We want a six-axis robot arm for the knife makers, with a pneumatic tong that holds a cleaver blade by its tang while the arm draws it across a grinding belt. They do this by hand today, in metal dust and coolant spray, and can't find people for it. Plan on 600 arms a year. The parts bill should stay under about 6,000 dollars an arm, without the cabinet that holds the drives and safety circuit.

It has to carry 7 kg on the flange, tong and blade included, at 906 mm from the base's axis to the wrist centre. Every axis should manage at least 250°/s and the base should swing at least 150° either way. Repeatability within ±0.05 mm, IP65, and no more than 60 kg with the tong, so that two people and a small hoist can set it up. If the power goes it mustn't sag, and it should start again without homing. The customers' stands have four M12 threads on a 200 mm square. The tool face must be ISO 9409-1-31.5-4-M5, because they'll fit other tools later. For those I also want two air lines and eight 24 V signals available on the forearm. Supply is single-phase 220 V, and air at 5 bar.

The tangs are 2.5 mm thick. Hand clamps squeeze them with about 2,000 N and nothing slips, so don't go below that. The tong must keep hold when the air fails, and tell the cabinet whether it's open or shut.

---

## What 7 kg at 906 mm asks of each axis

The reach divides into 30 mm from J1 to J2, 440 mm of lower arm, and a forearm 435 mm long and 35 mm above J3: 30 + 440 + √(435² + 35²) = 906 mm. The last three axes meet at the wrist centre, 80 mm behind the flange. I allow the payload's centre of mass another 100 mm beyond the flange.

With the arm flat, J2 holds 70 N × 1.056 m = 74 N m of payload. The links add about 93 N m, from estimated masses of 16, 4.5, 4 and 1.5 kg at 0.20, 0.47, 0.70 and 0.88 m. Together that is 167 N m, the load that sizes the arm.

## Choices that fix the layout

| Question | Chosen | Alternative, and why it loses |
|---|---|---|
| Shoulder | Turret is a fork; reducer at the right cheek, cables through the left | Arm on one side only: to stay inside, the harness must pass through the J2 drive, so the motor can't lie on the axis |
| Reducers | Strain wave, with crossed roller bearings | Planetary: one arc minute of play at J2 moves the flange 956 × 0.00029 = 0.28 mm |
| J3 motor | Across the lower arm, with a belt | On the axis: the motor alone is 110 mm long, the elbow 104 mm wide |
| Links | Sand castings | Milled from solid: the lower arm starts as a 44 kg block (176 × 160 × 581 mm). Die casting: closed hollows need cores, and 600 a year is little to spread the dies over |
| Grip | 50 mm cylinder with a wedge | Direct: 2,000 N at 5 bar needs 4,000 mm², so an 80 mm cylinder |

## Six drives from three motor sizes

| Axis | Motor, belt teeth, reducer | Load, N m | Rated / peak, N m | °/s |
|---|---|---|---|---|
| J1 | 750 W, 36 to 45, hollow 80:1 | inertia | 118 / 304 | 360 |
| J2 | 750 W, direct, 100:1 | 167 | 178 / 400 | 285 |
| J3 | 400 W, 24 to 24, 100:1 | 61 | 87 / 180 | 335 |
| J4 | 100 W, 40 to 40, hollow 80:1 | 13 | 18 / 43 | 450 |
| J5 | 100 W, 30 to 24, 100:1 | 13 | 16 / 37 | 435 |
| J6 | 100 W, direct, 50:1 | 7, at 100 mm off axis | 11 / 23 | 720 |

J2 is the slowest axis: in grease its reducer takes 4,800 rpm, and 285°/s already asks 4,750. J1 turns about 14 kg m² at full reach, so 304 N m gives 22 rad/s² and reaches 250°/s in about 0.2 s, rotors not counted.

All belts lie on the motor side, where the reducer divides their errors by 80 or 100. Each motor has a brake. At J2 it holds 3.8 × 100 = 380 N m, over twice the load.

## Carrying torque into aluminium

A spigot centres each link on its reducer, and screw friction carries the torque. At J2 twelve M6 at about 14 kN each grip 12 × 14,000 × 0.15 × 0.031 = 781 N m, against a 400 N m peak. That preload puts about 316 MPa under each head, too much for the casting, so a steel ring lies between. Two diamond dowels set the angle and back up the grip. Round ones would fight the spigot.

The left cheek is a separate casting, so the arm can slide into the fork sideways. It carries a 110 × 140 mm ball bearing and a 102 mm cable way.

J1's peak torque could put 304 / 0.139 = 2.2 kN on that bearing if the reducer's bearing took no tilt. The cheek's four bolts wouldn't hold all of that by friction, so two 8 mm dowels back them up, 108 mm apart and 135 mm below the bearing's axis. Without any friction each would carry 2.2 × 135 / 108 = 2.75 kN upright and 1.1 kN sideways, together 3.0 kN. Over 10.5 mm of depth in the turret that is a mean of 36 MPa, and the casting yields at about 165.

## Getting the cables through six joints

The harness rises through J1, passes the left cheek, climbs inside the arm and runs through J4. It is clipped or tied on both sides of each of these joints and lies loose in a braid between. Acetal tubes line the bores of J1 and J4. At J2 a steel guard turns with the arm and keeps the harness off the standing bore. The J6 leads coil on a drum at J5.

The forearm's eight signal cores stay free for other tools. The tong's two switches therefore have their own conduit outside.

## Holding a tang when the air fails

The cylinder pushes with 980 N. A 14° wedge, with 0.15 friction on its back, gives 980 / (0.25 + 0.15) = 2,450 N at the roller, and the lever makes about 2,600 N of it at the fingers. The wedge is too steep to lock itself, so a pilot-operated check valve shuts the air in.

## Pieces and how they are made

| Pieces | Material | Process, and what it asks |
|---|---|---|
| Base, turret, support cheek, arm, elbow, spacer, forearm, wrist | A356-T6 | Sand cast, milled, painted; 1° draft, cores for the hollows |
| Shoulder, arm, elbow and forearm covers | A356 | Sand cast, fed through the rim, rim faced |
| Motor flanges, end ring, tool flange | C45 | Turned, holes on the mill, blackened |
| J3 hub, J5 trunnion, hollow pulleys | 6061-T6 | Turned and milled, anodised |
| Wear rings | 420 stainless | Turned, hardened, ground |
| Motor plates, brackets, plug plates, closing plates | S235 | Laser cut, some bent, zinc or paint |
| Turret lid, shoulder cap | 5052-H32 | Laser cut, painted |
| Tong frame; jaws | 6061-T6; 7075-T6 | Milled, anodised |
| Wedge, roller; fingers | 42CrMo4; 420 stainless | Cut, hardened, ground |
| Wear plate | Phosphor bronze | Milled, grease grooves |

Motors, reducers, belts, bearings, seals, cylinder and connectors are bought.

## Building it, and opening it again

All dowels but the left cheek's go into bare links, so pressing them loads no reducer's bearing. The left cheek's slide in, since the turret stands on J1's reducer by then. The order is base, turret, J2 drive into the arm, arm into the right cheek, then the left cheek. The arm is swung once so that its bearing centres the cheek before the bolts are tightened. Then the cheek's two dowel holes, drilled 7 mm beforehand, are opened and reamed to 8 mm through cheek and turret, and each cheek stays with its turret. A weak thread locker fills the dowels' play, and an M5 thread in their ends pulls them out again. Elbow, forearm, wrist and tong follow.

Belt motors slide 2 mm either way, and the driven pulleys have no flanges, so a belt goes on with its motor. The plugs of J2 to J6 lie under side covers and the elbow cap. The encoder cells have their own hatch.

## Check against the brief

- **7 kg at 906 mm:** the reach is met. The drives carry the load on paper, with its centre up to 100 mm beyond the flange, but J2 uses 167 of 178 N m on estimated link masses. So thin a margin on a guess proves nothing yet: the masses have to be worked out from the model, and the arm then tested, like the cheek's joint below.
- **Grinding:** not shown; the belt's push on the blade isn't in the loads above. At the blade's edge, 0.37 m from J5's axis, the rated 16 N m allows 16 / 0.37 = 43 N, less what the tong's weight takes. The knife makers have to be asked how hard they press.
- **250°/s:** met; the slowest axis makes 285.
- **Base swing 150°:** met, ±170°. Beyond ±135° the controller must keep J2 under 124°, or the arm meets the connector box.
- **±0.05 mm:** to be tested.
- **60 kg:** met, 52 kg with the tong, estimated.
- **IP65:** to be tested; lip seals at the joints, gaskets or sealant elsewhere. The forearm's signal socket is open while the tong is fitted, and needs a screw cap that isn't in the model yet.
- **No sag:** not yet met, and to be tested; the brakes hold every axis, but the arm can drop a little before they close. So the cabinet's stop circuit has the drives halt the arm first. Its safety timers then drop the brakes, and take the motors' torque off once these have had time to grip, even if a drive hasn't obeyed. In a power cut that torque has to come from the drives' capacitors; whether their charge lasts that long has to be worked out.
- **No homing:** met; two cells keep the encoders' turn counts.
- **Stand and tool face:** met; four 13.5 mm holes on a 200 mm square take the M12 screws, and the 40 mm tool face has four M5 threads on a 31.5 mm circle.
- **Two air lines, eight signals:** the air lines are met; the tong uses both while it is fitted. The signals are missed: of the socket's eight cores one has to be their common return, which leaves seven. A ninth core must be added, and both sockets and the plug between them need more pins.
- **220 V and 5 bar:** met; the motors total 2.2 kW, and the grip is worked out at 5 bar.
- **2,000 N grip:** 2,600 N calculated; to be tested, since it depends on friction. With a 2.5 mm tang gripped, the cylinder has 3 mm of stroke left.
- **Grip without air:** the check valve shuts the air in; how long that holds is to be tested. Only the grip holds the blade, so it drops when the tong opens. So the cabinet gets a two-coil valve, which stays put without current. The guard door's switch cuts its opening coil while the door is open, and the controller opens the tong only over a tray.
- **Open and shut signals:** met, by two switches.
- **6,000 dollars:** not costed; the parts list has to be priced before release. Sand castings, laser-cut sheet and only three motor sizes serve it.

Weak spots, still open:

- The air hoses twist 170° / 0.29 m = 586° a metre at J4, close to the roughly 600 they bear. J3 depends on its whole greased run sharing the twist. Both need a life test.
- The fixed part of the J6 leads bends tighter than usual. It needs a wider bend, or a cable rated for this one.
- The outer conduit and the air tubes flex hard near the ends of travel, and the conduit can catch on the air fittings with J4 near −170°. Those poses are not for every cycle, and the conduit must be led clear of the fittings.
- The left cheek's dowels carry J1's peak torque on paper, but they slide in with a little play, which only the thread locker fills. This joint needs a slip test.
- The lower arm's left fork is thick and hard to feed. The first castings get X-rayed there.

The cabinet isn't drawn, so the model that follows doesn't have the torque's supply in a power cut. Nor does it have the changes called for above. Both hold up the arm's release.

design.py (build123d, millimetres) builds the pieces and their assembly, and ends with product, the parts list, where each made piece names the folder of its shop programs. Its other words: bodies: what moves as one, the first standing still; joins: how the copies of a body hold; joints: a tree, each at 0 in the pose drawn; stops: copies that meet at the end of a range; couples: gears, screws, belts and cables; followers: pushed along until they touch; springs: their two ends; order: each copy with the way it comes from, and how far; show: about six seconds of the product at work; stands: false if it is held, hung or bolted down; mounted: what a wall, door or bench holds; yearly: how many are made in a year; spec: the ratings, loads, sizes and flows of such a product; drives: what moves each axis; tools: tool points with their payload; harnesses: wires and cables with their ends, holds and runs, cut to length. Part 1 of 5:

FILE: design.py
"""Six-axis industrial arm, 7 kg at 906 mm, with a pneumatic tong that holds a blade. Forward is -y."""
import math
from collections import namedtuple
from functools import cache

from build123d import *


def ring(pcd, count, start=0, about=(0, 0)):
    """Evenly spaced points on a pitch circle."""
    turns = [math.radians(start + 360 * k / count) for k in range(count)]
    return [(about[0] + pcd / 2 * math.cos(t), about[1] + pcd / 2 * math.sin(t)) for t in turns]


def corners(width, height, about=(0, 0)):
    return [(about[0] + i * width / 2, about[1] + j * height / 2) for i, j in ((-1, -1), (1, -1), (1, 1), (-1, 1))]


def shifted(points, to, angle=0):
    """Points turned about their origin, which then goes to another place."""
    c, s = math.cos(math.radians(angle)), math.sin(math.radians(angle))
    return [(to[0] + u * c - v * s, to[1] + u * s + v * c, *rest) for u, v, *rest in points]


# ---------------------------------------------------------------- axes and pose
SHOULDER = (-30, 380)  # J2, forward of J1 and above the floor
ARM_LENGTH = 440  # J2 to J3
ELBOW_RISE = 35  # J3 to the line of J4
FOREARM_LENGTH = 435  # J3 to the wrist centre
FLANGE_REACH = 80  # wrist centre to the tool face
POSE = {"J1": 0, "J2": 0, "J3": -1, "J4": 0, "J5": 84, "J6": -9}
TRAVEL = {"J1": (-170, 170), "J2": (-96, 130), "J3": (-195, 65), "J4": (-170, 170), "J5": (-120, 120), "J6": (-360, 360)}

# ---------------------------------------------------------------- house standards
DRAFT = 1  # degrees, on all castings
SLOPE = math.tan(math.radians(DRAFT))
LEAD_IN = 0.5  # chamfer on seats and spigots
FIT = 0.04  # comes off a spigot's diameter; over 100 mm, three times as much
CLOSE_FIT = 0.02  # H6/h6, on the two pilots between a motor and the reducer whose wave generator it carries
PINCH = 0.02  # a dowel's seat is reamed so much under size
DOWEL_INSET = 0.5  # a link's dowel is pressed in so far past its middle
DIAMOND_TIPS = (0.4, 0.7)  # where a diamond dowel's flats would meet, in diameters from its axis; they leave two lands of a quarter diameter
BOND = {"J2": 0.1, "J3": 0.04, "J5": 0.04}  # room for retaining compound: a press fit that held in warm aluminium would jam these thin bearings
FLOAT = 0.5  # a support bearing's inner ring may slide so far
OVERRUN = 1.5  # degrees from the end of a travel to its stop
MARK, MARK_LENGTH = 2.5, 7  # zero marks: notches that line up across each joint
GASKET_SHEET, GASKET = 1, 0.8  # as cut, and as squeezed
FOAM_SHEET, FOAM = 2, 1.4  # closed-cell foam, likewise
CENTRE = ((0, 0),)
G_EIGHTH, G_QUARTER = 9.7, 13.2  # ISO 228 pipe threads
PITCH = {3: 0.5, 4: 0.7, 5: 0.8, 6: 1, 8: 1.25, 10: 1.5, 12: 1, G_EIGHTH: 0.907, G_QUARTER: 1.337}  # M12 is fine, for the sockets
CLEAR = {3: 3.4, 4: 4.5, 5: 5.5, 6: 6.6, 8: 9}
CAP_HEAD = {3: (5.5, 2.5), 4: (7, 3), 5: (8.5, 4), 6: (10, 5), 8: (13, 6)}  # ISO 4762: head, key
BUTTON_HEAD = {3: (5.7, 1.65, 2), 4: (7.6, 2.2, 2.5)}  # ISO 7380: head, height, key
SUNK_HEAD = 6.72  # ISO 10642 M3
LOCK_NUT = (10, 5.2, 7)  # ISO 7040 M6: across flats, hexagon, height

# ---------------------------------------------------------------- bought drives
Servo = namedtuple("Servo", "frame across flange stator brake length brake_d encoder_d pilot pcd screw shaft out key end_screw plug")
SERVO_750 = Servo(80, 104, 8, 66, 88, 122, 70, 54, 70, 90, 6, 19, 33, 6, 6, "Mini-Fit 2x3")
SERVO_400 = Servo(60, 80, 7, 60, 90, 110, 58, 48, 50, 70, 5, 14, 30, 5, 5, "Mini-Fit 2x3")
SERVO_100 = Servo(40, 54, 5, 38, 53, 80, 37, 35, 30, 46, 4, 8, 13, 3, 3, "Micro-Fit 2x3")
SERVO_PILOT, GROMMET = 2.5, (7, 1.5)
LEAD_TURN = {"J1": 90, "J2": 0, "J3": -90, "J4": 180, "J5": -90, "J6": -90}  # each motor is turned so, for its leads
END_THREAD = 2.5  # depth of the thread in a shaft's end, in diameters
KEY_RISE = 0.4  # of its width, above the shaft

# A reducer's z runs from the back of its flange toward its output. flange, front, rear, output: diameter and z;
# bolts, taps: pitch circle, count, thread; dowels: pitch circle, angle, diameter, depth in the output;
# cup: the flexspline's diameter; shaft: diameter, and how far back it ends; centre: the hole in the output's face.
Reducer = namedtuple("Reducer", "flange bolts front rear output taps dowels cup shaft centre bore hub hub_taps", defaults=(0, 0, 0, None))
REDUCER = {
    "J1": Reducer((147, 11), (132, 12, 5), (115, 22), (115, -32.5), (97, 25), (72, 12, 5), (72, 90, 6, 6), 81, (44, -39.5), 44.6, 36, 54, (45, 6, 4)),
    "J2": Reducer((142, 10), (132, 12, 5), (120, 30), (100, -3), (100, 40), (62, 12, 6), (86, 90, 8, 8), 81, (34, -4), 16),
    "J3": Reducer((107, 8), (97, 12, 4), (86, 23.5), (80, -5), (70, 35), (46, 12, 5), (58, 90, 5, 5), 62, (14, -25)),
    "J4": Reducer((84, 7), (74, 12, 3), (64, 17.5), (64, -28.5), (54, 20), (40, 12, 3), (40, 90, 4, 4), 43, (24, -35.5), 24.6, 19, 32, (25.5, 6, 3)),
    "J5": Reducer((68, 4), (60, 12, 3), (52, 8.3), (50, -2.5), (44, 16.5), (26, 10, 3), (36, 0, 4, 4.5), 41, (8, -11.8)),
    "J6": Reducer((70, 6), (63, 12, 3), (52, 9), (52, -4.5), (44, 13), (32, 8, 3), (32, 90, 4, 4), 41, (16, -5), 12),
}
HUB_WEB, CENTRE_CAP = {"J2": 4, "J6": 2}, 4  # the web by which a screw clamps a wave generator on its shaft's end
PRESSURE_RING, PRESSURE_RING_T = {"J1": 10, "J2": 12, "J3": 10}, 1.5  # widths of the steel rings under the output screws' heads
# Tooth forms: pitch line to the belt's back and to its land, half a tooth, then the pulley groove's depth, root radius and tip radius.
ToothForm = namedtuple("ToothForm", "pitch back land tooth depth root tip")
HTD_5M = ToothForm(5, 1.17, 0.57, ((0.6, 2), (1.2, 1.6), (1.54, 1), (1.62, 0)), 2.16, 1.55, 0.48)
HTD_3M = ToothForm(3, 0.8, 0.38, ((0.36, 1.18), (0.7, 0.95), (0.9, 0.6), (0.96, 0)), 1.28, 0.92, 0.28)
GROOVE_FLARE = 6  # degrees
Belt = namedtuple("Belt", "form width teeth driven driver")
BELT = {"J1": Belt(HTD_5M, 15, 80, 45, 36), "J3": Belt(HTD_5M, 9, 94, 24, 24), "J4": Belt(HTD_3M, 6, 84, 40, 40), "J5": Belt(HTD_3M, 6, 94, 24, 30)}
TAKE_UP = 2  # each motor slides so far either way
BELT_SPAN = {"J1": 98.49, "J3": 175, "J4": 66, "J5": 100.46}  # centre distances of these belts
BELT_PLANE = {"J1": 152.5, "J3": 102.5, "J4": -50.5, "J5": 49}
PULLEY_HUB = {"J1": 6.5, "J3": 6.5, "J4": 0, "J5": 0}
PULLEY_RIM = 0.8
BEARING = {"J2": (110, 140, 16), "J3": (60, 78, 10), "J5": (50, 65, 7)}  # 61822, 61812, 61810
SEAL = {"J1": (160, 180, 10), "J2": (120, 140, 7), "J3": (70, 86, 6), "J4": (64, 76, 5), "J5": (44, 52, 4), "J6": (44, 52, 4)}
SUPPORT_SEAL = {"J2": (120, 140, 7), "J3": (65, 78, 5), "J5": (50, 58, 4)}
BEARING_INSET = {"J2": 8, "J3": 5.5, "J5": 4}  # a support bearing lies so far from the joint's gap, behind its seal
WEAR_RING = {"J1": (155, SEAL["J1"][0], 11), "J2": (BEARING["J2"][0], SUPPORT_SEAL["J2"][0], 8)}  # hard tracks for the seals that stand round castings

# ---------------------------------------------------------------- base
BASE_R, BASE_TOP, BASE_UNDER = 113, 217, 7
FOOT, FOOT_TOP, FOOT_PAD, FOOT_HOLES = 240, 22, 36, corners(200, 200)
FOOT_DOWELS, FOOT_DOWEL, FOOT_DOWEL_PAD = [(106, -66), (-106, 66)], 8, 16  # two 8 H7 holes locate the robot on its stand
BOX_HALF, BOX_BACK, BOX_TOP, BOX_WALL = 66, 215, 200, 10  # connector box
J1_SEAT, J1_SEAL_FLOOR, DECK_UNDER = 195, 206, 180
BASE_ROOM = [(0, -5), (99, -5), (99, 18), (108, 28, 6), (106, 209, 4), (96, 209, 4), (95, 201, 4), (82, DECK_UNDER, 6), (30, DECK_UNDER), (30, 197), (80, 197), (80, 208), (88, 208), (88, 222), (0, 222)]
J1_BELT_TURN = 83  # the motor stands to one side, and the harness passes on the other
J1_MOTOR = shifted([(BELT_SPAN["J1"], 0)], (0, 0), J1_BELT_TURN)[0]
J1_MOTOR_FACE, J1_PLATE_T = 131, 6
J1_POSTS = [(-38, 55), (54, 42), (40, 147), (-18, 147)]
J1_PLATE = [(-48, 38, 6), (64, 31, 6), (64, 52, 6), (53, 62, 6), (53, 157, 8), (-29, 157, 8), (-29, 78, 8), (-48, 65, 6)]
BOTTOM_R, BOTTOM_T = 111, 3
BOTTOM_SCREWS = [p for p in ring(210, 18, 10) if p[1] < 90] + [(x, y) for x in (-60, 60) for y in range(113, BOX_BACK, 32)] + ring(40, 2, 0, (0, BOX_BACK - 6))  # 40 apart at most
PANEL, PANEL_T, PANEL_Z, PANEL_WINDOW = (118, 160), 4, 110, (94, 136)  # connector plate
PANEL_SCREWS = corners(106, 148, (0, PANEL_Z)) + corners(106, 50, (0, PANEL_Z)) + ring(148, 2, 90, (0, PANEL_Z))
POWER_AT, POWER_CUTOUT, POWER_HOLES = (0, 62), (62, 35), (83, 32)  # size 10 B heavy-duty housing
SIGNAL_AT, TOOL_IO_AT, AIR_INLETS, EARTH_AT = (30, 101), (4, 98), [(-16, 98), (-35, 98)], (-8, 115)
BOARD, BOARD_T, BOARD_Z, BOARD_HOLES, STANDOFF = (88, 50), 1.6, 148, (78, 40), 7
HATCH, HATCH_Y, HATCH_WINDOW, HATCH_T = (100, 60), 178, (76, 40), 3  # battery hatch
HATCH_SCREWS = corners(88, 44, (0, HATCH_Y)) + ring(49, 2, 90, (0, HATCH_Y))
CELL, CELL_PITCH, HOLDER, HOLDER_SCREWS = (14.5, 50.5), 16, (57, 34, 13), ring(65, 2)  # two ER14505 cells
SIGNAL_SCREWS = corners(19.8, 19.8)  # M23 flange
EARTH_WASHER = (4.3, 8, 1.5)  # DIN 6798 A
STOP_AT, STOP_PIN, STOP_BOSS, STOP_DEPTH, BUFFER = (0, 132), (16, 55), (48, 145, 216), 30, 20  # J1 stop; its boss: width, back, top
BASE_CLIP, WALL_CLIP, BASE_PLUGS = (-59, 44, 76), (-49, 118, 58), (0, 180, 30)  # the seats of the harness clips and the plug plate

# ---------------------------------------------------------------- turret
TURRET_R, TURRET_UNDER, TURRET_FLOOR, TURRET_SPLIT = 120, 219, 270, 230
BARREL_R, BARREL_HALF = 78.5, 70
CHEEK_IN, CHEEK_SEAM, CHEEK_OUT = 71.5, 92, 120.5
CHEEK_CROWN = (146, 107)  # the cheeks' chamfers lie on one spheroid about J2: half length, radius
# Rows of the neck, from the round skirt up to that spheroid: z, middle, half width, half depth.
TURRET_NECK = [(TURRET_UNDER, 0, TURRET_R, TURRET_R), (240, 0, TURRET_R, TURRET_R), (260, -2, TURRET_R, 117), (280, -9, 120.5, 110), (300, -18, 122, 101), (320, -25, 127, 96)]
SADDLE_BROW, SADDLE_FALL = (72, 30), 35  # fore and aft the floor falls to the skirt: y and radius of the brow; degrees
SADDLE_RUN_OUT, SADDLE_FILLET, TURRET_RIM = 40, 22, 8  # how far down the slopes the cheeks reach; radii of the blend into the right cheek, and of the rim


def on_saddle(side, down, radius):
    """A circle that touches the saddle's front (-1) or rear (1) slope, this far down from its brow; a negative radius lies above it."""
    (y, z), = shifted([(down, -radius)], (SADDLE_BROW[0], TURRET_FLOOR), -SADDLE_FALL)
    return side * y, z, radius


# Outlines of circles (u, v, radius) are wrapped as by a belt; a negative radius is a hollow.
SADDLE_FEET = [on_saddle(side, 100, 10) for side in (-1, 1)]
CHEEK_OUTLINE = [*SADDLE_FEET, on_saddle(1, -23, -40), (78, 326, -42), (*SHOULDER, BARREL_R), (-119, 302, -38), on_saddle(-1, 35, -44)]
LUG, LUG_EDGE, LUG_BLEND = (19, 134, 240), 4, 10  # stop lug: width, reach, top
J2_STOP_TOOTH = (93, 22, 83)  # on the right cheek: radius, degrees, x of its outer side
TURRET_WEB, TURRET_SKIRT = 231, (149, 207)
LID_MOUTH, LID_REBATE = 100, 108  # the lid seats on metal, and squeezes a foam ring in a rebate inside its screws
TURRET_ROOM = [(0, 210), (13, 210), (13, 234), (70, 234), (102, 228), (110, 228, 3), (110, 235, 3), (64, 260, 6), (LID_MOUTH / 2, 260), (LID_MOUTH / 2, 275), (0, 275)]
LID_D, LID_T, LID_SCREWS = 122, 3, ring(113, 4, 45)
CAP_D, CAP_T, CAP_EDGE, CAP_SCREWS = 116, 3, 2, ring(90, 4, 15)
J2_WEB = 109.5  # under the output screws
CHEEK_BOLTS = corners(63, 15, (-12.5, 252.5))
CHEEK_DOWEL, CHEEK_DOWELS = (8, 30, 5, 10), ring(108, 2, 0, (-12.5, 245))  # diameter, length, pull thread and its depth; their places
CHEEK_BORE, CHEEK_BELL = 102, 2  # the cable way through the hub, and its chamfers
CHEEK_WINDOW, CHEEK_WEB, CHEEK_RIM = (-10, 251, 40, 25), 80, 7
CHEEK_ROOM = [(-48, 246, 8), (22, 246, 8), (70, 324, -41), (*SHOULDER, BARREL_R - CHEEK_RIM), (-104, 292, -42)]
CHEEK_GASKET = [(-75, 231), (76, 231), (74, 250), (66, 268), (50, 284), (50, 500), (-150, 500), (-150, 420), (-85, 321), (-76, 290)]
SHOULDER_SCREWS = ring(149, 8, 0, SHOULDER)[:5] + [(-73, 318), (32.5, 318), (-61, 262), (35, 262)]
TURRET_CLIP, CHEEK_CLIP, TURRET_EARTH = (-44, 8, 241), (-90, -8, 300), (0, -45.5)
J1_TUBE = (30, 25, 95, 60, 50)  # outside, bore, length, flange, screw circle

# ---------------------------------------------------------------- lower arm, from J2
# Rows of the waist: z, half width, front, back, front radius, back radius.
WAIST = [(10, 69, -68, 76, 20, 15), (40, 69, -66, 76, 22, 15), (55, 69, -56, 76, 24, 15), (70, 69, -44.5, 76, 26, 15), (90, 69, -35, 76, 27, 15),
         (120, 69, -32, 76, 27, 15), (180, 69, -32, 76, 27, 15), (205, 72, -32, 76, 29, 20), (225, 80, -32, 74, 32, 30), (250, 84, -32, 70, 22, 30),
         (285, 84, -31, 63, 12, 22), (330, 82, -30, 52, 10, 14)]
ARM_WALL, GATE_FLAT = 6, -79
POD_LEAN = 4.4  # the covers' centre line leans back from J3
POD = [(0, 0, 62), (0, -180, 45)]
POD_SCREWS = [(0, 58.5), (55, 20), (-55, 20), (52.7, -64), (-52.7, -64), (46.2, -133), (-46.2, -133), (31.8, -206.7), (-31.8, -206.7)]
FORK_HALF, FORK_BOSS, POD_FLOOR, POD_SEAM, POD_TOP, POD_RIM, POD_EDGE = 64, 54, 71, 88, 114, 7, 15
CROTCH = [(-90, 160), (-35, 252, 60), (-24, 312, 10), (12, 312, 30), (44, 301, 60), (120, 268), (120, 540), (-90, 540)]
CROTCH_FILLET = 18
MOTOR_BAY = [(-26, 30), (70, 30), (69, 225, 40), (59, 288, 5), (42, 296.5), (12, 306, 20), (-19, 306, 5), (-26, 262, 40)]
COVER_WALL = 3.5
POD_TAPS = [(-16, -76), (16, -76)]
J2_SEAT, J2_SEAT_WALL, J2_FLANGE_T = 52, 18, 10
J2_STOPS = [ring(180, 1, angle)[0] for angle in (96.5, 68)]  # they meet the cheek's teeth just past the travel
J3_SEAT, J3_CORED, J3_MOTOR_FACE, J3_PLATE_T = 76, 60, 78, 5
J3_AXIS = (0, ARM_LENGTH)
J3_MOTOR = shifted([(0, -BELT_SPAN["J3"])], J3_AXIS, POD_LEAN)[0]
J3_POSTS = [(-28, 42), (24, 42), (0, -37.5)]  # from the motor's axis
J3_PLATE = [(-10, -39, 3), (10, -39, 3), (29.3, -27.4, 4.5), (33, 51, 6), (-37, 51, 6), (-29.3, -27.4, 4.5)]
J3_WINDOW = [(u, v, 4.2) for side in (1, -1) for u, v in [(side * 26, side * -33), (side * 31, side * -28), (side * 31, side * 28), (side * 26, side * 33)]]  # round the motor's flange
J3_HUB = (92, 72, 48, 82)  # flange, body, bore, screw circle
WAIST_PLUG, WAIST_SPOT = (-55.5, -26.5, 197), 12  # a spare thread, plugged, and its spot face
J3_STOP = (-83, 13)
J3_STOP_RIB = (76, 90)  # radii; the stop screw meets its two ends
J2_LEAN = 15  # the harness crosses J2 so far behind the top, over a flat of the motor
POD_CLIP, POD_PLATE_SEAT = (-84, 12.5, -120), -75  # under the left cover, from J3

# ---------------------------------------------------------------- elbow and spacer, from J3
LIMB_HALF, LIMB_HEIGHT, LIMB_EDGE, LIMB_WALL = 52, 101, 8, 5
LIMB_TOP, LIMB_UNDER = ELBOW_RISE + LIMB_HEIGHT / 2, ELBOW_RISE - LIMB_HEIGHT / 2
ELBOW_FRONT, ELBOW_BACK, ELBOW_BELLY, ELBOW_CAP = -120, 52, -67, 33
ELBOW_OUTLINE = [(-140, LIMB_UNDER), (-97, LIMB_UNDER, 10), (-66, ELBOW_BELLY, 30), (72, ELBOW_BELLY), (72, LIMB_TOP), (-140, LIMB_TOP)]
ELBOW_ROOM = [(-95, -9.9, 3), (-63, -62, 25), (60, -62), (60, 80.5), (-95, 80.5, 3)]
ELBOW_MID = (LIMB_TOP + ELBOW_BELLY) / 2
ELBOW_CAP_SCREWS = corners(90, 138, (0, ELBOW_MID))
ELBOW_WEB = 41  # under the heads of the J3 output screws
J4_AXIS, J4_SEAT, J4_MOTOR_FACE, SMALL_PLATE_T = (0, ELBOW_RISE), -108, -41, 4
J4_MOTOR = (0, ELBOW_RISE - BELT_SPAN["J4"])
J4_POSTS = corners(54, 40, (0, 5))  # from the motor's axis
J4_TUBE = (17.5, 15, 101, 33, 26)
ELBOW_TIE, ELBOW_EARTH, ELBOW_PLUGS = (0, 22, 51), (0, 66), (-24, 46, -4)
SPACER_BACK, SPACER_FRONT, SPACER_WEB, SPACER_MOUTH = -121, -220, -137, 50
SPACER_BOLTS, SPACER_DOWELS = corners(48, 36), ring(84, 2, 90)

# ---------------------------------------------------------------- forearm and wrist, from the wrist centre
FOREARM_BACK, FOREARM_SEAM, FOREARM_NOSE, FOREARM_END_WALL, FOREARM_RIM = FOREARM_LENGTH + SPACER_FRONT, 45, 44, 8, 9.5
FOREARM_OUTLINE = [(0, 0, FOREARM_NOSE), (128, 0, LIMB_HEIGHT / 2), (270, 0, LIMB_HEIGHT / 2), (128, 0, LIMB_HEIGHT / 2)]
SLOT_HALF, BOSS_HALF = 40, 29
FOREARM_SLOT = [(-60, -70), (86, -70), (46.5, 0, 12), (86, 70), (-60, 70)]
FOREARM_ROOM = [(52.5, 0, 10), (77, -43.5, 4), (130, -46), (207, -46, 4), (207, 46, 4), (130, 46), (77, 43.5, 4)]
FOREARM_WINDOW = [(74, -26, 4), (80, -39, 4), (207, -40, 2), (207, 40, 2), (80, 39, 4), (74, 26, 4)]
FOREARM_CROWN, FOREARM_EDGE = [(56, -60), (58.3, 50), (51, 235)], 6  # the cover's face: x, y
FOREARM_SCREWS = [(-38.5, 0), (25, 39), (25, -39), (110, 44.3), (110, -44.3), (197, 44.3), (197, -44.3)]
FOREARM_TAPS = [(76, 20), (76, -20)]
OUTLET_FACE, TOOL_SOCKET, AIR_OUTLETS = 49.5, (-17, 172), [(1, 172), (17, 172)]
J5_SEAT, J5_MOTOR_FACE, J5_MOTOR, J5_POSTS = 37.5, 40, (BELT_SPAN["J5"], 0), corners(26, 58)
J5_SHOULDER, TRUNNION = BOSS_HALF + BEARING_INSET["J5"], (54, 36, 26, 43)  # collar, pilot, bore, screw circle
DRUM, DRUM_MOUTH, DRUM_EYE = (30, 10), (115, 235), 4  # on the trunnion, for the J6 leads: diameter and height, the gap's two angles, the hole for their tie
FOREARM_TIE, FOREARM_CLIP, FOREARM_EARTH = (0, FOREARM_BACK, -16), (-FOREARM_SEAM, 64, -9), (64, 12)
FOREARM_BOLT_SEAT, ACCESS_PLUG = FOREARM_BACK - 6.5, (60, 8)  # plugs shut the driver's ways to these bolts: y, length
PULLEY_RELIEF, FOREARM_PLUGS = 54.8, (-41, 147, 0)  # the floor of the milled room over the J5 pulleys, and the seat of the plug plate
WRIST_R, WRIST_HALF, NOSE_R, NOSE_TOP, NOSE_END, NOSE_BLEND = 42, 27.5, 38, -45.5, -65, 6
WRIST_ROOM = (43, 44, 37.5)  # width, depth, radius
LEAD_GROOVE = (9, 33, -17)  # the J6 leads ride in it as their drive goes in: width, back, top
J6_SEAT, J6_MOTOR_FACE, J6_FLANGE_T, END_RING = -56, -49, 3, (2, 56, 8)  # ring: rim, hub diameter, height
ISO_FLANGE = (40, 20, 31.5)  # ISO 9409-1-31.5-4-M5: spigot, recess, pitch circle
FLANGE_RECESS, FLANGE_PILOT, FLANGE_SCREW_DEPTH = 4.5, 4, 4
TOOL_BOLTS, TOOL_DOWEL = ring(ISO_FLANGE[2], 4, 45), ring(ISO_FLANGE[2], 1)

# ---------------------------------------------------------------- tong, from the wrist centre
STEM = (4.5, 20, 44, 6)  # upper flange's thickness, shank, lower flange, its thickness; an ISO 2936 key fits between them
FRAME_X, FRAME_HALF, FRAME_TOP, FRAME_UNDER, FRAME_WALL, FRAME_ARM = (-36, 52), 33, -125, -223, 13, 22
TONG_X = 7  # the line of cylinder and wedge
FRAME_SLOT, FRAME_POCKET = (-17, 24, 34), (2, -210, 52, 11)
CYLINDER_GROOVES = (4, 3, 36)  # along its front: width, depth, pitch
CYLINDER, CYLINDER_BOLTS, ROD, STROKE, PORTS = (62, 53), corners(48, 48, (TONG_X, 0)), 20, 15, (-150, -178)
ROD_END, RESERVE = -212, 3  # with the blade gripped, so much stroke is left
JAW_WIDTH, JAW_TONGUE, PIVOT, PIVOT_D, PIVOT_EYE = 40, 20, (0, -272), 8, 8.5
JAW_OUTLINE = [(24, -252, 20), (14, -297), (11, -308, 2), (3, -308), (3, -296), (9, -288, 5)]
JAW_BACK, JAW_INSIDE, JAW_TOP, JAW_TANG = 24, 9, -226, -203
JAW_BOLTS = [(TONG_X - 11, -212), (TONG_X + 11, -212)]
ROLLER, ROLLER_AT = (18, 12), (-16.5, -244)
ROLLER_PIN, PIVOT_PIN = (6, 30, 5, 9.5, 10, 4.5), (PIVOT_D, JAW_WIDTH, 6, 11, 13, 5.5)  # shoulder, thread and head: diameter and length of each
ROLLER_BUSH, PIVOT_BUSH = (ROLLER_PIN[0], 8, 10), (PIVOT_D, 10, 8)  # ISO 3547
WEAR_PLATE, WEAR_PLATE_T = (-259, -217), 4  # behind the wedge: its ends
WEAR_PLATE_SCREWS, GREASE_GROOVES, GREASE_GROOVE = [(TONG_X, -253), (TONG_X, -223)], (-244, -238, -232), (2.5, 0.5)
TONG_CLIP = (4, -131.5)
WEDGE_ANGLE, WEDGE_TIP, WEDGE_WIDTH = 14, -258, 20
SPRING_POSTS, SPRING_POST, SPRING_D = [(-19, -231), (19, -231)], (4, 7), 6
FINGER_D, FINGER_FLAT, FINGER_END, FINGER_Z, FINGER_SCREWS = 8, 3.5, 233, -302, (TONG_X - 12, TONG_X + 12)
BLADE_T, BLADE = 2.5, [(70, -296), (66, -298), (-13, -298, 2), (-13, -306, 2), (72, -306, 3), (84, -363, 3), (160, -369, 400), (238, -362, 2), (231, -290, 10)]  # its tang lies between the fingers

# ---------------------------------------------------------------- dress
BRACKET_T, TIE_FOOT, TIE_TONGUE, TIE_HOLE = 1.5, 17, 30, 11  # cable brackets
TIE_EYE, HARNESS_BAR, LEAD_BAR = (3, 6), 12, 6  # a tie goes through two eyes and round the bar between them
LEAD_LANE = (HARNESS_BAR + LEAD_BAR) / 2 + TIE_EYE[0]  # leads that are tied beside the harness share an eye with it
# The J2 guard turns with the arm, and carries the harness through the cheek's standing hub and up, away from the motor
GUARD_R, GUARD_BEND, GUARD_TIP, GUARD_FACE, GUARD_SCREWS = 48, 12, -74, -38, [(-19, 55), (27, 51)]
GUARD_BACK = [(-12, 62), (-12, 48, 3), (-26, 48, 3), (-26, 69, 3), (-7.5, 69, 2), (-7.5, 122, 2), (16.5, 122, 2), (16.5, 69, 2), (47, 69, 6), (47, 44, 3), (20, 44, 3), (20, 62)]
GUARD_TIES = (-64, 114, (42.5, 54))  # on the tongue, at the head, and for the motor's own leads
# Plug plates: the plugs of a motor lie side by side between two ties, along y
PLUG_PLATE, PLUG_PLATE_SCREWS = [(-9, -38, 3), (9, -38, 3), (21, -25, 3), (21, 25, 3), (9, 38, 3), (-9, 38, 3), (-15, 12, 3), (-15, -12, 3)], ring(40, 2, 90, (16.5, 0))
PLUG_REACH, PLUG_SIDE = 32, {"power": -6.5, "encoder": 5.5, "lines": 0}
POD_PLATE, POD_PLATE_SCREWS, POD_PLUGS = (37, -153, -75), [(12, -138), (-12, -94)], ring(54, 2, 180, (0, -113))  # half width, and its two ends from J3
POD_TONGUE = (35, 50, 42)  # it slants in through the waist's window: degrees, length, ties
FOREARM_PLATE, FOREARM_PLATE_SCREWS, FOREARM_LANE, FOREARM_REACH = (76, 60), ring(68, 2, 0, (0, -16)), 22, 24
CLIP_BAND, CLIP_WALL, CLIP_TAB = 12, 1.5, 1.6
SADDLE = (50, -102, 29, 29, 3)  # conduit bracket on the elbow: width, y, height, foot, thickness
SADDLE_TOP = (44, 12)  # its top flange rises with the conduit, and holds the tie clear of the lower arm with J3 folded back: length, degrees
SADDLE_SCREWS, SADDLE_TIE, SADDLE_SKEW = [(-17, -86), (17, -86)], (15, -35), 28  # the tie, from the top flange's bend, and its degrees to the forearm
TIE_SLOT = (7, 3, 10)  # length, width, pitch
LEAD_TAB, LEAD_TAB_FOOT = (10, 36.5, 28), (24, 34.5)  # for the switch leads, on the end ring: its leg's width, radius and length; its foot's width and radius
LEAD_TAB_SLOT, LEAD_TAB_BAR = (5, 3), 4  # the tie goes through the slot and round the bar under it
TIE_MOUNT = (20, 2, 7)
BULKHEAD = (G_EIGHTH, 13, 15, 14)  # thread, across flats, height outside and inside
# The cylinder's two banjo fittings: one holds a pilot check valve, the other a branch for its pilot line
BANJO_THREAD, BANJO_HEX, BANJO_NECK, BANJO_HEAD = 5.5, (17, 4), (10, 21), (15, 34)  # across, and height over the seat
BANJO_AXIS, BANJO_SOCKET, BANJO_REACH, BANJO_BORE = 13, 12.8, 22, 2.5
AIR_TUBE, TUBE_INSERT, RELEASE_COLLAR = 6, 13.5, 2.5
PILOT_PORT = (9, 14, 28)  # for a 4 mm tube: across, reach, height


# ================================================================ features
AXES = {"X": Vector(1, 0, 0), "Y": Vector(0, 1, 0), "Z": Vector(0, 0, 1)}


def across(axis, at):
    """The sketch plane across an axis. Its coordinates are y, z across X; x, z across Y; x, y across Z."""
    return {"X": Plane.YZ.offset(at), "Y": Plane.XZ.offset(-at), "Z": Plane.XY.offset(at)}[axis]


def spot(way, at, point=(0, 0), turn=0):
    """A place on such a plane, with its z along a way such as "-X"."""
    plane = across(way[1], at)
    return Plane(plane.from_local_coords(point), plane.x_dir, AXES[way[1]] * int(way[0] + "1")).location * Rot(0, 0, turn)


def closed(bends):
    """The face inside a run of arcs (start, middle, end) that straight lines join."""
    edges = []
    for (start, middle, end), (onward, _, _) in zip(bends, bends[1:] + bends[:1]):
        if (end - start).length > 1e-6:
            edges.append(Edge.make_three_point_arc(start, middle, end))
        if (onward - end).length > 1e-6:
            edges.append(Edge.make_line(end, onward))
    face = Face(Wire(edges))
    return face if face.normal_at().Z > 0 else -face


def outline(points):
    """A polygon; a third number rounds that corner."""
    bends = []
    for before, (u, v, *radius), after in zip(points[-1:] + points[:-1], points, points[1:] + points[:1]):
        here, r = Vector(u, v), sum(radius)
        a, b = (Vector(before[:2]) - here).normalized(), (Vector(after[:2]) - here).normalized()
        half = math.radians(a.get_angle(b)) / 2
        bends.append((here + a * r / math.tan(half), here + (a + b).normalized() * (r / math.sin(half) - r), here + b * r / math.tan(half)) if r else (here,) * 3)
    return closed(bends)


def wrapped(circles, inset=0):
    """The outline of a belt that runs anticlockwise round these circles."""
    circles = [(Vector(u, v), r - inset) for u, v, r in circles]
    normals = [math.atan2((b - a).Y, (b - a).X) - math.acos((r - s) / (b - a).length) for (a, r), (b, s) in zip(circles, circles[1:] + circles[:1])]
    bends = []
    for (centre, r), on, off in zip(circles, normals[-1:] + normals[:-1], normals):
        sweep = (off - on) % math.tau if r > 0 else -((on - off) % math.tau)
        bends.append(tuple(centre + Vector(math.cos(on + k * sweep), math.sin(on + k * sweep)) * r for k in (0, 0.5, 1)))
    return closed(bends)


def oblong(width, height, radius=0, about=(0, 0)):
    return outline([(*p, radius) for p in corners(width, height, about)])


def disc(d, about=(0, 0)):
    return Face(Wire.make_circle(d / 2, Plane(origin=about)))


def between(u0, u1, v0, v1, radius=0):
    return oblong(abs(u1 - u0), abs(v1 - v0), radius, ((u0 + u1) / 2, (v0 + v1) / 2))


def sector(inner, outer, start, end, about=(0, 0)):
    """Part of a ring between two radial faces."""
    return closed([[Vector(ring(2 * r, 1, angle, about)[0]) for angle in (a, (a + b) / 2, b)] for r, a, b in ((outer, start, end), (inner, end, start))])


def stop_angle(screw, turn):
    """The radial face that the head of an M8 stop screw meets, once it has gone round by this turn and the overrun."""
    head = math.degrees(math.asin(CAP_HEAD[8][0] / 2 / math.hypot(*screw)))
    return math.degrees(math.atan2(screw[1], screw[0])) + turn + math.copysign(OVERRUN + head, turn)


class Pad(BasePartObject):
    """A sketch extruded along an axis from start to end, with draft, and with the edges of its end rounded."""

    def __init__(self, sketch, axis, start, end, taper=0, edge=0, mode=Mode.ADD):
        face, way = across(axis, start) * sketch.faces()[0], AXES[axis] * (end - start)
        face = face if face.normal_at().dot(way) > 0 else -face
        solid = Solid.extrude(face, way)
        if taper:
            solid = solid.draft([f for f in solid.faces() if abs(f.normal_at().dot(AXES[axis])) < 0.5], Plane(face), taper)
        if edge:
            solid = solid.fillet(edge, solid.faces().sort_by(Axis((0, 0, 0), way))[-1].edges())
        super().__init__(solid, mode=mode)


class Rods(BasePartObject):
    """Round bosses or holes along an axis."""

    def __init__(self, d, axis, start, end, points=CENTRE, mode=Mode.ADD):
        rod = Solid.make_cylinder(d / 2, abs(end - start))
        super().__init__(Part([spot("+" + axis, min(start, end), p) * rod for p in points]), mode=mode)


class Turned(BasePartObject):
    """A half section (radius, place along the axis) revolved about an axis."""

    def __init__(self, section, axis="Z", about=(0, 0), mode=Mode.ADD):
        super().__init__(spot("+" + axis, 0, about, -90) * Solid.revolve(Plane.XZ * outline(section), 360, Axis.Z), mode=mode)


def eased(section, *which):
    """A half section with a lead-in chamfer on the corners of these numbers."""
    out = []
    for k, p in enumerate(section):
        near = (section[k - 1], section[(k + 1) % len(section)])
        out += [tuple(a + (b - a) * LEAD_IN / math.dist(p, q) for a, b in zip(p, q)) for q in near] if k in which else [p]
    return out


# A machined hole runs from top to floor along an axis. Kinds: "seat" (a fit with its lead-in), "recess", "drill", "ream", "tap", "sink",
# "bell" (a bore's wide chamfer), "mark" (a notch), "pocket" (its points are its outline, and d is its cutter).
Cut = namedtuple("Cut", "kind note axis top floor d points", defaults=(CENTRE,))
RUN_OUT = 2.5  # pitches that a tap drill goes past the thread


def cut_way(cut):
    return ("+" if cut.top > cut.floor else "-") + cut.axis


class Holes(BasePartObject):
    """One line of a hole table."""

    def __init__(self, cut):
        if cut.kind == "pocket":
            super().__init__(Solid.extrude(across(cut.axis, cut.top) * outline(cut.points), AXES[cut.axis] * (cut.floor - cut.top)), mode=Mode.SUBTRACT)
            return
        r, depth = cut.d / 2, abs(cut.top - cut.floor)
        wall = [(r, 0), (r, -depth)]
        if cut.kind == "seat":
            wall = [(r + LEAD_IN, 0), (r, -LEAD_IN), (r, -depth)]
        if cut.kind == "bell":
            wall = [(r + depth, 0), (r, -depth)]
        if cut.kind == "sink":
            wall = [(SUNK_HEAD / 2, 0), (r, r - SUNK_HEAD / 2), (r, -depth)]
        if cut.kind == "tap":
            core = round(cut.d - PITCH[cut.d], 1) / 2
            wall += [(core, -depth), (core, -depth - RUN_OUT * PITCH[cut.d])]
        tool = Solid.revolve(Plane.XZ * outline([(0, 0), *wall, (0, wall[-1][1])]), 360, Axis.Z)
        super().__init__(Part([spot(cut_way(cut), cut.top, p, 20) * tool for p in cut.points]), mode=Mode.SUBTRACT)


def spigot(d, fit=FIT):
    return (d - fit * (3 if d > 100 else 1)) / 2


def bolt_ring(joint, about=(0, 0)):
    pcd, count, _ = REDUCER[joint].bolts
    return ring(pcd, count, 180 / count, about)


def output_ring(joint, about=(0, 0)):
    pcd, count, _ = REDUCER[joint].taps
    return ring(pcd, count, 180 / count, about)


def output_dowels(joint, about=(0, 0)):
    pcd, angle, *_ = REDUCER[joint].dowels
    return ring(pcd, 2, angle, about)


def dowel_holes(joint, axis, top, floor, about=(0, 0)):
    """Two diamond dowels, pressed into a link, clock it on its reducer's output and back up the screws' grip. The spigot centres it."""
    return Cut("ream", f"{joint} output dowels", axis, top, floor, REDUCER[joint].dowels[2] - PINCH, output_dowels(joint, about))


def zero_mark(joint, way, top, point, length=MARK_LENGTH):
    return Cut("mark", f"{joint} zero mark", way[1], top, top - length * int(way[0] + "1"), MARK, [point])


def plate_seats(way, seat, points):
    """Spot faces and threads for a plug plate."""
    out = int(way[0] + "1")
    return [Cut("recess", "seats of the plug plate", way[1], seat + 2 * out, seat, 11, points), Cut("tap", "plug plate", way[1], seat, seat - 6 * out, 3, points)]


def smoothed(rows, count):
    """Rows at even steps, on curves through the given ones that never overshoot."""
    rates = [[(v - u) / (b[0] - a[0]) for u, v in zip(a, b)] for a, b in zip(rows, rows[1:])]
    slopes = [rates[0], *([2 * p * q / (p + q) if p * q > 0 else 0 for p, q in zip(a, b)] for a, b in zip(rates, rates[1:])), rates[-1]]
    for i in range(count):
        z = rows[0][0] + (rows[-1][0] - rows[0][0]) * i / (count - 1)
        k = max(j for j in range(len(rows) - 1) if rows[j][0] <= z)
        h = rows[k + 1][0] - rows[k][0]
        t = (z - rows[k][0]) / h
        yield [(1 + 2 * t) * (1 - t) ** 2 * a + t * (1 - t) ** 2 * h * p + t * t * (3 - 2 * t) * b + t * t * (t - 1) * h * q
               for a, b, p, q in zip(rows[k], rows[k + 1], slopes[k], slopes[k + 1])]


def casting(skin, room, cuts):
    """A link or cover: its skin, less the room inside, less its hole table."""
    with BuildPart() as piece:
        add(skin)
        add(room, mode=Mode.SUBTRACT)
        for cut in cuts:
            Holes(cut)
    return piece.part


# ================================================================ base
J1_PLATE_TOP = J1_MOTOR_FACE + J1_PLATE_T
BASE_PLUG_SCREWS = shifted(PLUG_PLATE_SCREWS, BASE_PLUGS[:2], 90)
BASE_CUTS = [
    Cut("tap", "bottom plate", "Z", BASE_UNDER, BASE_UNDER + 9, 4, BOTTOM_SCREWS),
    Cut("recess", "motor posts", "Z", J1_PLATE_TOP - 2, J1_PLATE_TOP, 18, J1_POSTS),
    Cut("tap", "motor plate", "Z", J1_PLATE_TOP, J1_PLATE_TOP + 12, 5, J1_POSTS),
    Cut("tap", "harness clip", "Z", BASE_CLIP[2], BASE_CLIP[2] + 10, 4, [BASE_CLIP[:2]]),
    Cut("tap", "service loop's clip", "Z", WALL_CLIP[2], WALL_CLIP[2] + 10, 4, [WALL_CLIP[:2]]),  # it keeps the loop off the J1 motor
    *plate_seats("-Z", BASE_PLUGS[2], BASE_PLUG_SCREWS),
    Cut("seat", "J1 seal", "Z", BASE_TOP, J1_SEAL_FLOOR, SEAL["J1"][1]),
    Cut("recess", "J1 flange", "Z", J1_SEAL_FLOOR, J1_SEAT, 164),
    Cut("seat", "J1 reducer", "Z", J1_SEAT, DECK_UNDER - 1, REDUCER["J1"].rear[0]),
    Cut("tap", "J1 reducer", "Z", J1_SEAT, DECK_UNDER - 2, 5, bolt_ring("J1")),
    Cut("recess", "anchor washers", "Z", FOOT_TOP, FOOT_TOP - 1.5, 26, FOOT_HOLES),
    Cut("drill", "M12 anchors", "Z", 0, FOOT_TOP, 13.5, FOOT_HOLES),
    Cut("ream", "stand dowels", "Z", 0, FOOT_TOP + 1, FOOT_DOWEL, FOOT_DOWELS),
    Cut("ream", "J1 stop pin", "Z", STOP_BOSS[2], STOP_BOSS[2] - STOP_DEPTH, STOP_PIN[0] - PINCH, [STOP_AT]),
    zero_mark("J1", "+Z", BASE_TOP, (-BASE_R, 0)),
    Cut("tap", "battery hatch", "Z", BOX_TOP, BOX_TOP - 8, 4, HATCH_SCREWS),
    Cut("tap", "connector plate", "Y", BOX_BACK, BOX_BACK - 8, 4, PANEL_SCREWS),
]


@cache
def base_skin():
    with BuildPart() as skin:
        Pad(between(-BOX_HALF, BOX_HALF, 0, BOX_BACK + 20, 12), "Z", BASE_UNDER, BOX_TOP, DRAFT, edge=6)
        split(bisect_by=across("Y", BOX_BACK))
        Turned([(0, BASE_UNDER), (BASE_R + (BASE_TOP - BASE_UNDER) * SLOPE, BASE_UNDER), (BASE_R, BASE_TOP), (0, BASE_TOP)])
        Pad(oblong(FOOT, FOOT, 20), "Z", BASE_UNDER, FOOT_TOP, 2 * DRAFT, edge=2)
        for d, holes in ((FOOT_PAD, FOOT_HOLES), (FOOT_DOWEL_PAD, FOOT_DOWELS)):
            for hole in holes:
                Turned([(0, 0), (d / 2, 0), (d / 2 + 1, BASE_UNDER), (0, BASE_UNDER)], about=hole)
        width, back, top = STOP_BOSS
        Pad(between(-width / 2, width / 2, BASE_R - 20, back, 12), "Z", BOX_TOP - 1, top, 2 * DRAFT, edge=2)
    return skin.part


@cache
def base_room():
    inside = BOX_HALF - BOX_WALL
    with BuildPart() as room:
        Turned(BASE_ROOM)
        Pad(between(-inside, inside, 70, BOX_BACK - BOX_WALL, 8), "Z", -5, BOX_TOP - BOX_WALL, edge=5)
        Pad(oblong(*PANEL_WINDOW, 6, (0, PANEL_Z)), "Y", BOX_BACK - 20, BOX_BACK + 5)
        Pad(oblong(*HATCH_WINDOW, 6, (0, HATCH_Y)), "Z", BOX_TOP - 20, BOX_TOP + 5)
        Rods(14, "Z", J1_PLATE_TOP - 2, BOX_TOP - 5, J1_POSTS, Mode.SUBTRACT)
        Rods(10, "Z", BOX_TOP - 15, BOX_TOP - 5, HATCH_SCREWS, Mode.SUBTRACT)  # keeps the hatch's threads blind
        Rods(10, "Y", BOX_BACK - BOX_WALL - 4, BOX_BACK, PANEL_SCREWS, Mode.SUBTRACT)  # and those of the connector plate
        Rods(30, "Z", STOP_BOSS[2] - STOP_DEPTH - 12, BOX_TOP, [STOP_AT], Mode.SUBTRACT)
        for x, y, z in (BASE_CLIP, WALL_CLIP):  # ribs for the harness clips
            Pad(between(-BASE_R, x + 6, y - 5, y + 5, 4), "Z", z, BOX_TOP - 4, mode=Mode.SUBTRACT)
        seat = BASE_PLUGS[2]
        for x, y in BASE_PLUG_SCREWS:  # lugs for the plug plate
            Pad(between(x - 5, x + 5, y - 5, BOX_BACK, 4), "Z", seat + 1, seat + 10, mode=Mode.SUBTRACT)
        Rods(8, "Z", seat - 2, seat + 2, BASE_PLUG_SCREWS, Mode.SUBTRACT)
    return room.part


def make_base():
    return casting(base_skin(), base_room(), BASE_CUTS)


# ================================================================ turret, support cheek and its cover
J1_OUTPUT = J1_SEAT + REDUCER["J1"].output[1]
J2_BACK = J2_SEAT + J2_FLANGE_T

J2_OUTPUT = J2_BACK + REDUCER["J2"].output[1]
J2_SEAL_FLOOR, CHEEK_FLOOR = 87, -CHEEK_WEB - 1.5
J2_BEARING_FLOOR = BEARING_INSET["J2"] + BEARING["J2"][2] - BARREL_HALF
LID_SEAT, CAP_SEAT = TURRET_FLOOR - LID_T, CHEEK_OUT - CAP_T - GASKET
CHEEK_DOWEL_END = CHEEK_DOWEL[1] + 1 - CHEEK_SEAM  # the outer ends lie 1 mm under the cover's gasket
TURRET_CUTS = [
    Cut("recess", "room over the J1 reducer", "Z", TURRET_SKIRT[1], J1_OUTPUT - 2, TURRET_SKIRT[0]),
    Cut("seat", "J1 output", "Z", J1_OUTPUT - 2, J1_OUTPUT, REDUCER["J1"].output[0]),
    Cut("recess", "lid", "Z", TURRET_FLOOR + 8, LID_SEAT, LID_D + 1),
    Cut("recess", "lid gasket", "Z", LID_SEAT, LID_SEAT - FOAM, LID_REBATE + 0.4),
    Cut("recess", "J1 screw heads", "Z", TURRET_WEB + 14, TURRET_WEB, 83),
    Cut("seat", "cable tube", "Z", TURRET_WEB, J1_OUTPUT - 1, J1_TUBE[0]),
    Cut("drill", "J1 output", "Z", TURRET_WEB, J1_OUTPUT - 1, CLEAR[5], output_ring("J1")),
    dowel_holes("J1", "Z", J1_OUTPUT, J1_OUTPUT + 6.5),
    zero_mark("J1", "-Z", TURRET_UNDER, (-TURRET_R, 0)),
    Cut("tap", "cable tube", "Z", TURRET_WEB, TURRET_WEB - 6.5, 3, ring(J1_TUBE[4], 2, 90)),
    Cut("tap", "harness clip and earth", "Z", TURRET_CLIP[2], TURRET_CLIP[2] - 10, 4, [TURRET_CLIP[:2], TURRET_EARTH]),
    Cut("tap", "lid", "Z", LID_SEAT, TURRET_FLOOR - 11, 3, LID_SCREWS),
    Cut("recess", "J2 flange", "X", CHEEK_IN, 79, 146, [SHOULDER]),
    Cut("seat", "J2 seal", "X", 79, J2_SEAL_FLOOR, SEAL["J2"][1], [SHOULDER]),
    Cut("recess", "J2 housing", "X", J2_SEAL_FLOOR, 94, 124, [SHOULDER]),
    Cut("seat", "J2 output", "X", 94, J2_OUTPUT, REDUCER["J2"].output[0], [SHOULDER]),
    Cut("tap", "support cheek", "X", -CHEEK_IN, 13.5 - CHEEK_IN, 6, CHEEK_BOLTS),
    Cut("ream", "support cheek's dowels, reamed together with it", "X", -CHEEK_IN, CHEEK_DOWEL_END + 2, CHEEK_DOWEL[0], CHEEK_DOWELS),
    Cut("recess", "cap", "X", CHEEK_OUT, CAP_SEAT, CAP_D + 1, [SHOULDER]),
    Cut("recess", "J2 screw heads", "X", CAP_SEAT, J2_WEB, 75, [SHOULDER]),
    Cut("drill", "J2 output", "X", J2_WEB, J2_OUTPUT - 1, CLEAR[6], output_ring("J2", SHOULDER)),
    dowel_holes("J2", "X", J2_OUTPUT, J2_OUTPUT + 8.5, SHOULDER),
    zero_mark("J2", "-X", CHEEK_IN, (SHOULDER[0] - BARREL_R, SHOULDER[1])),
    Cut("tap", "cap", "X", CAP_SEAT, CHEEK_OUT - 10, 3, shifted(CAP_SCREWS, SHOULDER)),
    Cut("recess", "lifting lug seats", "X", CHEEK_OUT, TURRET_R - 4, 14, [(-16, 238), (16, 238)]),
    Cut("tap", "lifting lug", "X", TURRET_R - 4, TURRET_R - 13, 6, [(-16, 238), (16, 238)]),
]
SUPPORT_CHEEK_CUTS = [
    Cut("recess", "bolt heads", "X", CHEEK_FLOOR, -CHEEK_WEB, 12, CHEEK_BOLTS),
    Cut("drill", "bolts", "X", -CHEEK_WEB, 3 - CHEEK_IN, CLEAR[6], CHEEK_BOLTS),  # 0.3 of float each way: its bearing centres the cheek before it is tightened
    Cut("ream", "dowels, reamed together with the turret", "X", -CHEEK_SEAM, 1 - CHEEK_IN, CHEEK_DOWEL[0], CHEEK_DOWELS),
    Cut("tap", "cover", "X", -CHEEK_SEAM, 8 - CHEEK_SEAM, 3, SHOULDER_SCREWS),
    Cut("tap", "harness clip", "X", CHEEK_CLIP[0], CHEEK_CLIP[0] + 10, 4, [CHEEK_CLIP[1:]]),
    Cut("recess", "cable way", "X", J2_BEARING_FLOOR, -CHEEK_WEB - 3, CHEEK_BORE, [SHOULDER]),
    Cut("bell", "cable way", "X", J2_BEARING_FLOOR, J2_BEARING_FLOOR - CHEEK_BELL, CHEEK_BORE, [SHOULDER]),
    Cut("bell", "cable way", "X", CHEEK_FLOOR, CHEEK_FLOOR + CHEEK_BELL, CHEEK_BORE, [SHOULDER]),
]
SHOULDER_COVER_SEAT = -CHEEK_SEAM - GASKET - 3.5
SHOULDER_COVER_CUTS = [
    Cut("recess", "screw heads", "X", -CHEEK_OUT, SHOULDER_COVER_SEAT, 8.5, SHOULDER_SCREWS),
    Cut("drill", "screws", "X", SHOULDER_COVER_SEAT, -CHEEK_SEAM, CLEAR[3], SHOULDER_SCREWS),
]


@cache
def shoulder_half():
    """The right half of the fork on its disc, before the saddle is cut. One rounded rim runs from the skirt's front over the cheek to its back."""
    half, radius = CHEEK_CROWN
    crown = [(SHOULDER[1] + v, SHOULDER[0], u * half / radius, u) for angle in range(-20, 70, 10) for u, v in ring(2 * radius, 1, angle)]
    with BuildPart() as skin:
        for z, y, width, depth in TURRET_NECK + crown:
            with BuildSketch(Plane(origin=(0, y, z))):
                Ellipse(width, depth, rotation=180)
        loft()
        Pad(wrapped(CHEEK_OUTLINE, -CHEEK_IN * SLOPE), "X", 0, CHEEK_OUT, DRAFT, mode=Mode.INTERSECT)
        flank = skin.faces().filter_by(GeomType.BSPLINE)[0]
        fillet(flank.edges().filter_by_position(Axis.X, 1, CHEEK_OUT - 1).filter_by_position(Axis.Z, TURRET_SPLIT, 500), TURRET_RIM)
    return skin.part


def saddle_half(blend=0):
    """Half of the gap between the cheeks. Its floor runs out into the slopes of the cheeks' feet."""
    y, radius = SADDLE_BROW
    end, low, _ = on_saddle(1, SADDLE_RUN_OUT, 0)
    with BuildPart() as gap:
        Pad(outline([(-end, low), (-y, TURRET_FLOOR), (y, TURRET_FLOOR), (end, low), (200, 300), (0, 600), (-200, 300)]), "X", 0, CHEEK_IN)
        draft(gap.faces().sort_by(Axis.Z)[:2], across("X", CHEEK_IN), -DRAFT)
        fillet(gap.faces().filter_by(Axis.Z).edges().filter_by(Axis.Y, reverse=True), radius)
        if blend:
            fillet(gap.faces().sort_by(Axis.X)[-1].edges().filter_by_position(Axis.Z, 0, TURRET_FLOOR + 1), blend)
    return gap.part


@cache
def turret_skin():
    width, reach, top = LUG
    with BuildPart() as lug:
        Pad(between(-reach, -90, TURRET_SKIRT[1], top, LUG_EDGE + 1), "X", 0, width / 2, 2 * DRAFT, edge=LUG_EDGE)
        split(bisect_by=across("Z", TURRET_UNDER))
    with BuildPart() as half:
        add(shoulder_half())
        add(lug.part)
        fillet(half.edges(Select.NEW).filter_by_position(Axis.Z, TURRET_UNDER + 1, top).filter_by_position(Axis.X, 1, width), LUG_BLEND)
    with BuildPart() as skin:
        add(half.part)
        mirror(about=Plane.YZ)
        add(saddle_half(SADDLE_FILLET), mode=Mode.SUBTRACT)
        add(saddle_half().mirror(Plane.YZ), mode=Mode.SUBTRACT)
        Pad(between(-200, 200, TURRET_SPLIT, 500), "X", -200, -CHEEK_IN, mode=Mode.SUBTRACT)
        radius, sweep, side = J2_STOP_TOOTH
        for screw, turn in zip(J2_STOPS, TRAVEL["J2"][::-1]):
            face = stop_angle(screw, turn)
            Pad(sector(BARREL_R - 3, radius, face, face + math.copysign(sweep, turn), SHOULDER), "X", CHEEK_IN, side, edge=3)
        r = spigot(WEAR_RING["J1"][0])
        Turned(eased([(0, TURRET_SKIRT[1]), (r, TURRET_SKIRT[1]), (r, TURRET_UNDER), (0, TURRET_UNDER)], 1))  # carries the wear ring
    return skin.part


@cache
def turret_room():
    y, z, width, height = CHEEK_WINDOW
    with BuildPart() as room:
        Turned(TURRET_ROOM)
        Pad(between(-120, -CHEEK_IN + 8, -120, 120), "Z", 220, 265, mode=Mode.SUBTRACT)  # wall at the joint face
        Pad(between(-120, -53, -76, 51, 5), "Z", 220, 265, mode=Mode.SUBTRACT)  # block for the cheek's bolts and dowels
        Pad(between(99, 130, -28, 28, 5), "Z", 220, 250, mode=Mode.SUBTRACT)  # pad for the lifting lug
        Pad(outline([(79, -66, 4), (97, -52, 8), (109, -20, 8), (106, 12, 6), (95, 28, 6), (79, 28, 4)]), "Z", 250, 298, edge=3)  # hollow neck
        Pad(between(62, 95, -52, 26, 5), "Z", 235, 260)
        Pad(oblong(width, height, 8, (y, z)), "X", -CHEEK_IN - 5, -35)
        Rods(10, "Z", 225, TURRET_CLIP[2], [TURRET_CLIP[:2], TURRET_EARTH], Mode.SUBTRACT)
        Rods(8, "Z", 254, TURRET_FLOOR, LID_SCREWS, Mode.SUBTRACT)  # keeps the lid's threads blind
        Turned([(0, 66), (68, 66), (68, 85), (60, 85), (60, 92), (48, 92), (48, 100), (20, 100), (20, 112), (36, 112), (36, 125), (0, 125)], "X", SHOULDER)
        Turned([(0, 200), (72, 200), (72, 216), (0, 216)])
    return room.part


def make_turret():
    return casting(turret_skin(), turret_room(), TURRET_CUTS)


@cache
def support_cheek_skin():
    r, tip = (BEARING["J2"][0] - FIT) / 2, J2_BEARING_FLOOR
    with BuildPart() as skin:
        add(shoulder_half().mirror(Plane.YZ))
        Pad(between(-200, 200, TURRET_SPLIT + 0.5, 500), "X", -CHEEK_IN, -CHEEK_SEAM, DRAFT, mode=Mode.INTERSECT)
        Turned(eased([(0, -CHEEK_IN), (r + 3, -CHEEK_IN), (r + 3, -BARREL_HALF - FLOAT), (r, -BARREL_HALF - FLOAT), (r, tip), (0, tip)], 4), "X", SHOULDER)
    return skin.part


@cache
def support_cheek_room():
    y, z, width, height = CHEEK_WINDOW
    with BuildPart() as room:
        Pad(wrapped(CHEEK_ROOM), "X", -CHEEK_SEAM - 5, CHEEK_FLOOR, edge=2)
        Rods(8, "X", -CHEEK_SEAM - 5, -CHEEK_IN, SHOULDER_SCREWS[5:], Mode.SUBTRACT)
        Rods(12, "X", CHEEK_CLIP[0], -CHEEK_IN, [CHEEK_CLIP[1:]], Mode.SUBTRACT)
        Rods(CHEEK_BORE - 4, "X", -CHEEK_SEAM, J2_BEARING_FLOOR + 6, [SHOULDER])
        Pad(oblong(width, height, 8, (y, z)), "X", -CHEEK_SEAM, -CHEEK_IN + 5)
    return room.part


def make_support_cheek():
    return casting(support_cheek_skin(), support_cheek_room(), SUPPORT_CHEEK_CUTS)


@cache
def shoulder_cover_skin():
    with BuildPart() as skin:
        add(shoulder_half().mirror(Plane.YZ))
        Pad(between(-200, 200, TURRET_SPLIT + 0.8, 500), "X", -CHEEK_SEAM - GASKET, -150, 2 * DRAFT, mode=Mode.INTERSECT)
    return skin.part


@cache
def shoulder_cover_room():
    r, deep = BARREL_R - CHEEK_RIM, 4.5 - CHEEK_OUT
    with BuildPart() as room:
        Turned([(0, -85), (r, -85), (r - 1, -102, 6), (r - 13, deep, 6), (0, deep)], "X", SHOULDER)
        Pad(outline([(-85, -56), (-98, -55, 5), (-114, -22, 20), (-114, 9, 15), (-100, 28, 5), (-85, 29)]), "Z", 238, 340)
        Rods(13, "X", -CHEEK_OUT, 5 - CHEEK_SEAM, SHOULDER_SCREWS, Mode.SUBTRACT)
    return room.part


def make_shoulder_cover():
    return casting(shoulder_cover_skin(), shoulder_cover_room(), SHOULDER_COVER_CUTS)


# ================================================================ lower arm and its covers
ARM_POD = shifted(POD, J3_AXIS, POD_LEAN)
ARM_POD_SCREWS = shifted(POD_SCREWS, J3_AXIS, POD_LEAN)
GUARD_LUGS = shifted(GUARD_SCREWS, (0, 0), -J2_LEAN)
POD_CLIP_BOSS, POD_PLATE_BOSSES = (shifted(points, J3_AXIS, POD_LEAN) for points in ([POD_CLIP[1:]], [(-x, y) for x, y in POD_PLATE_SCREWS]))
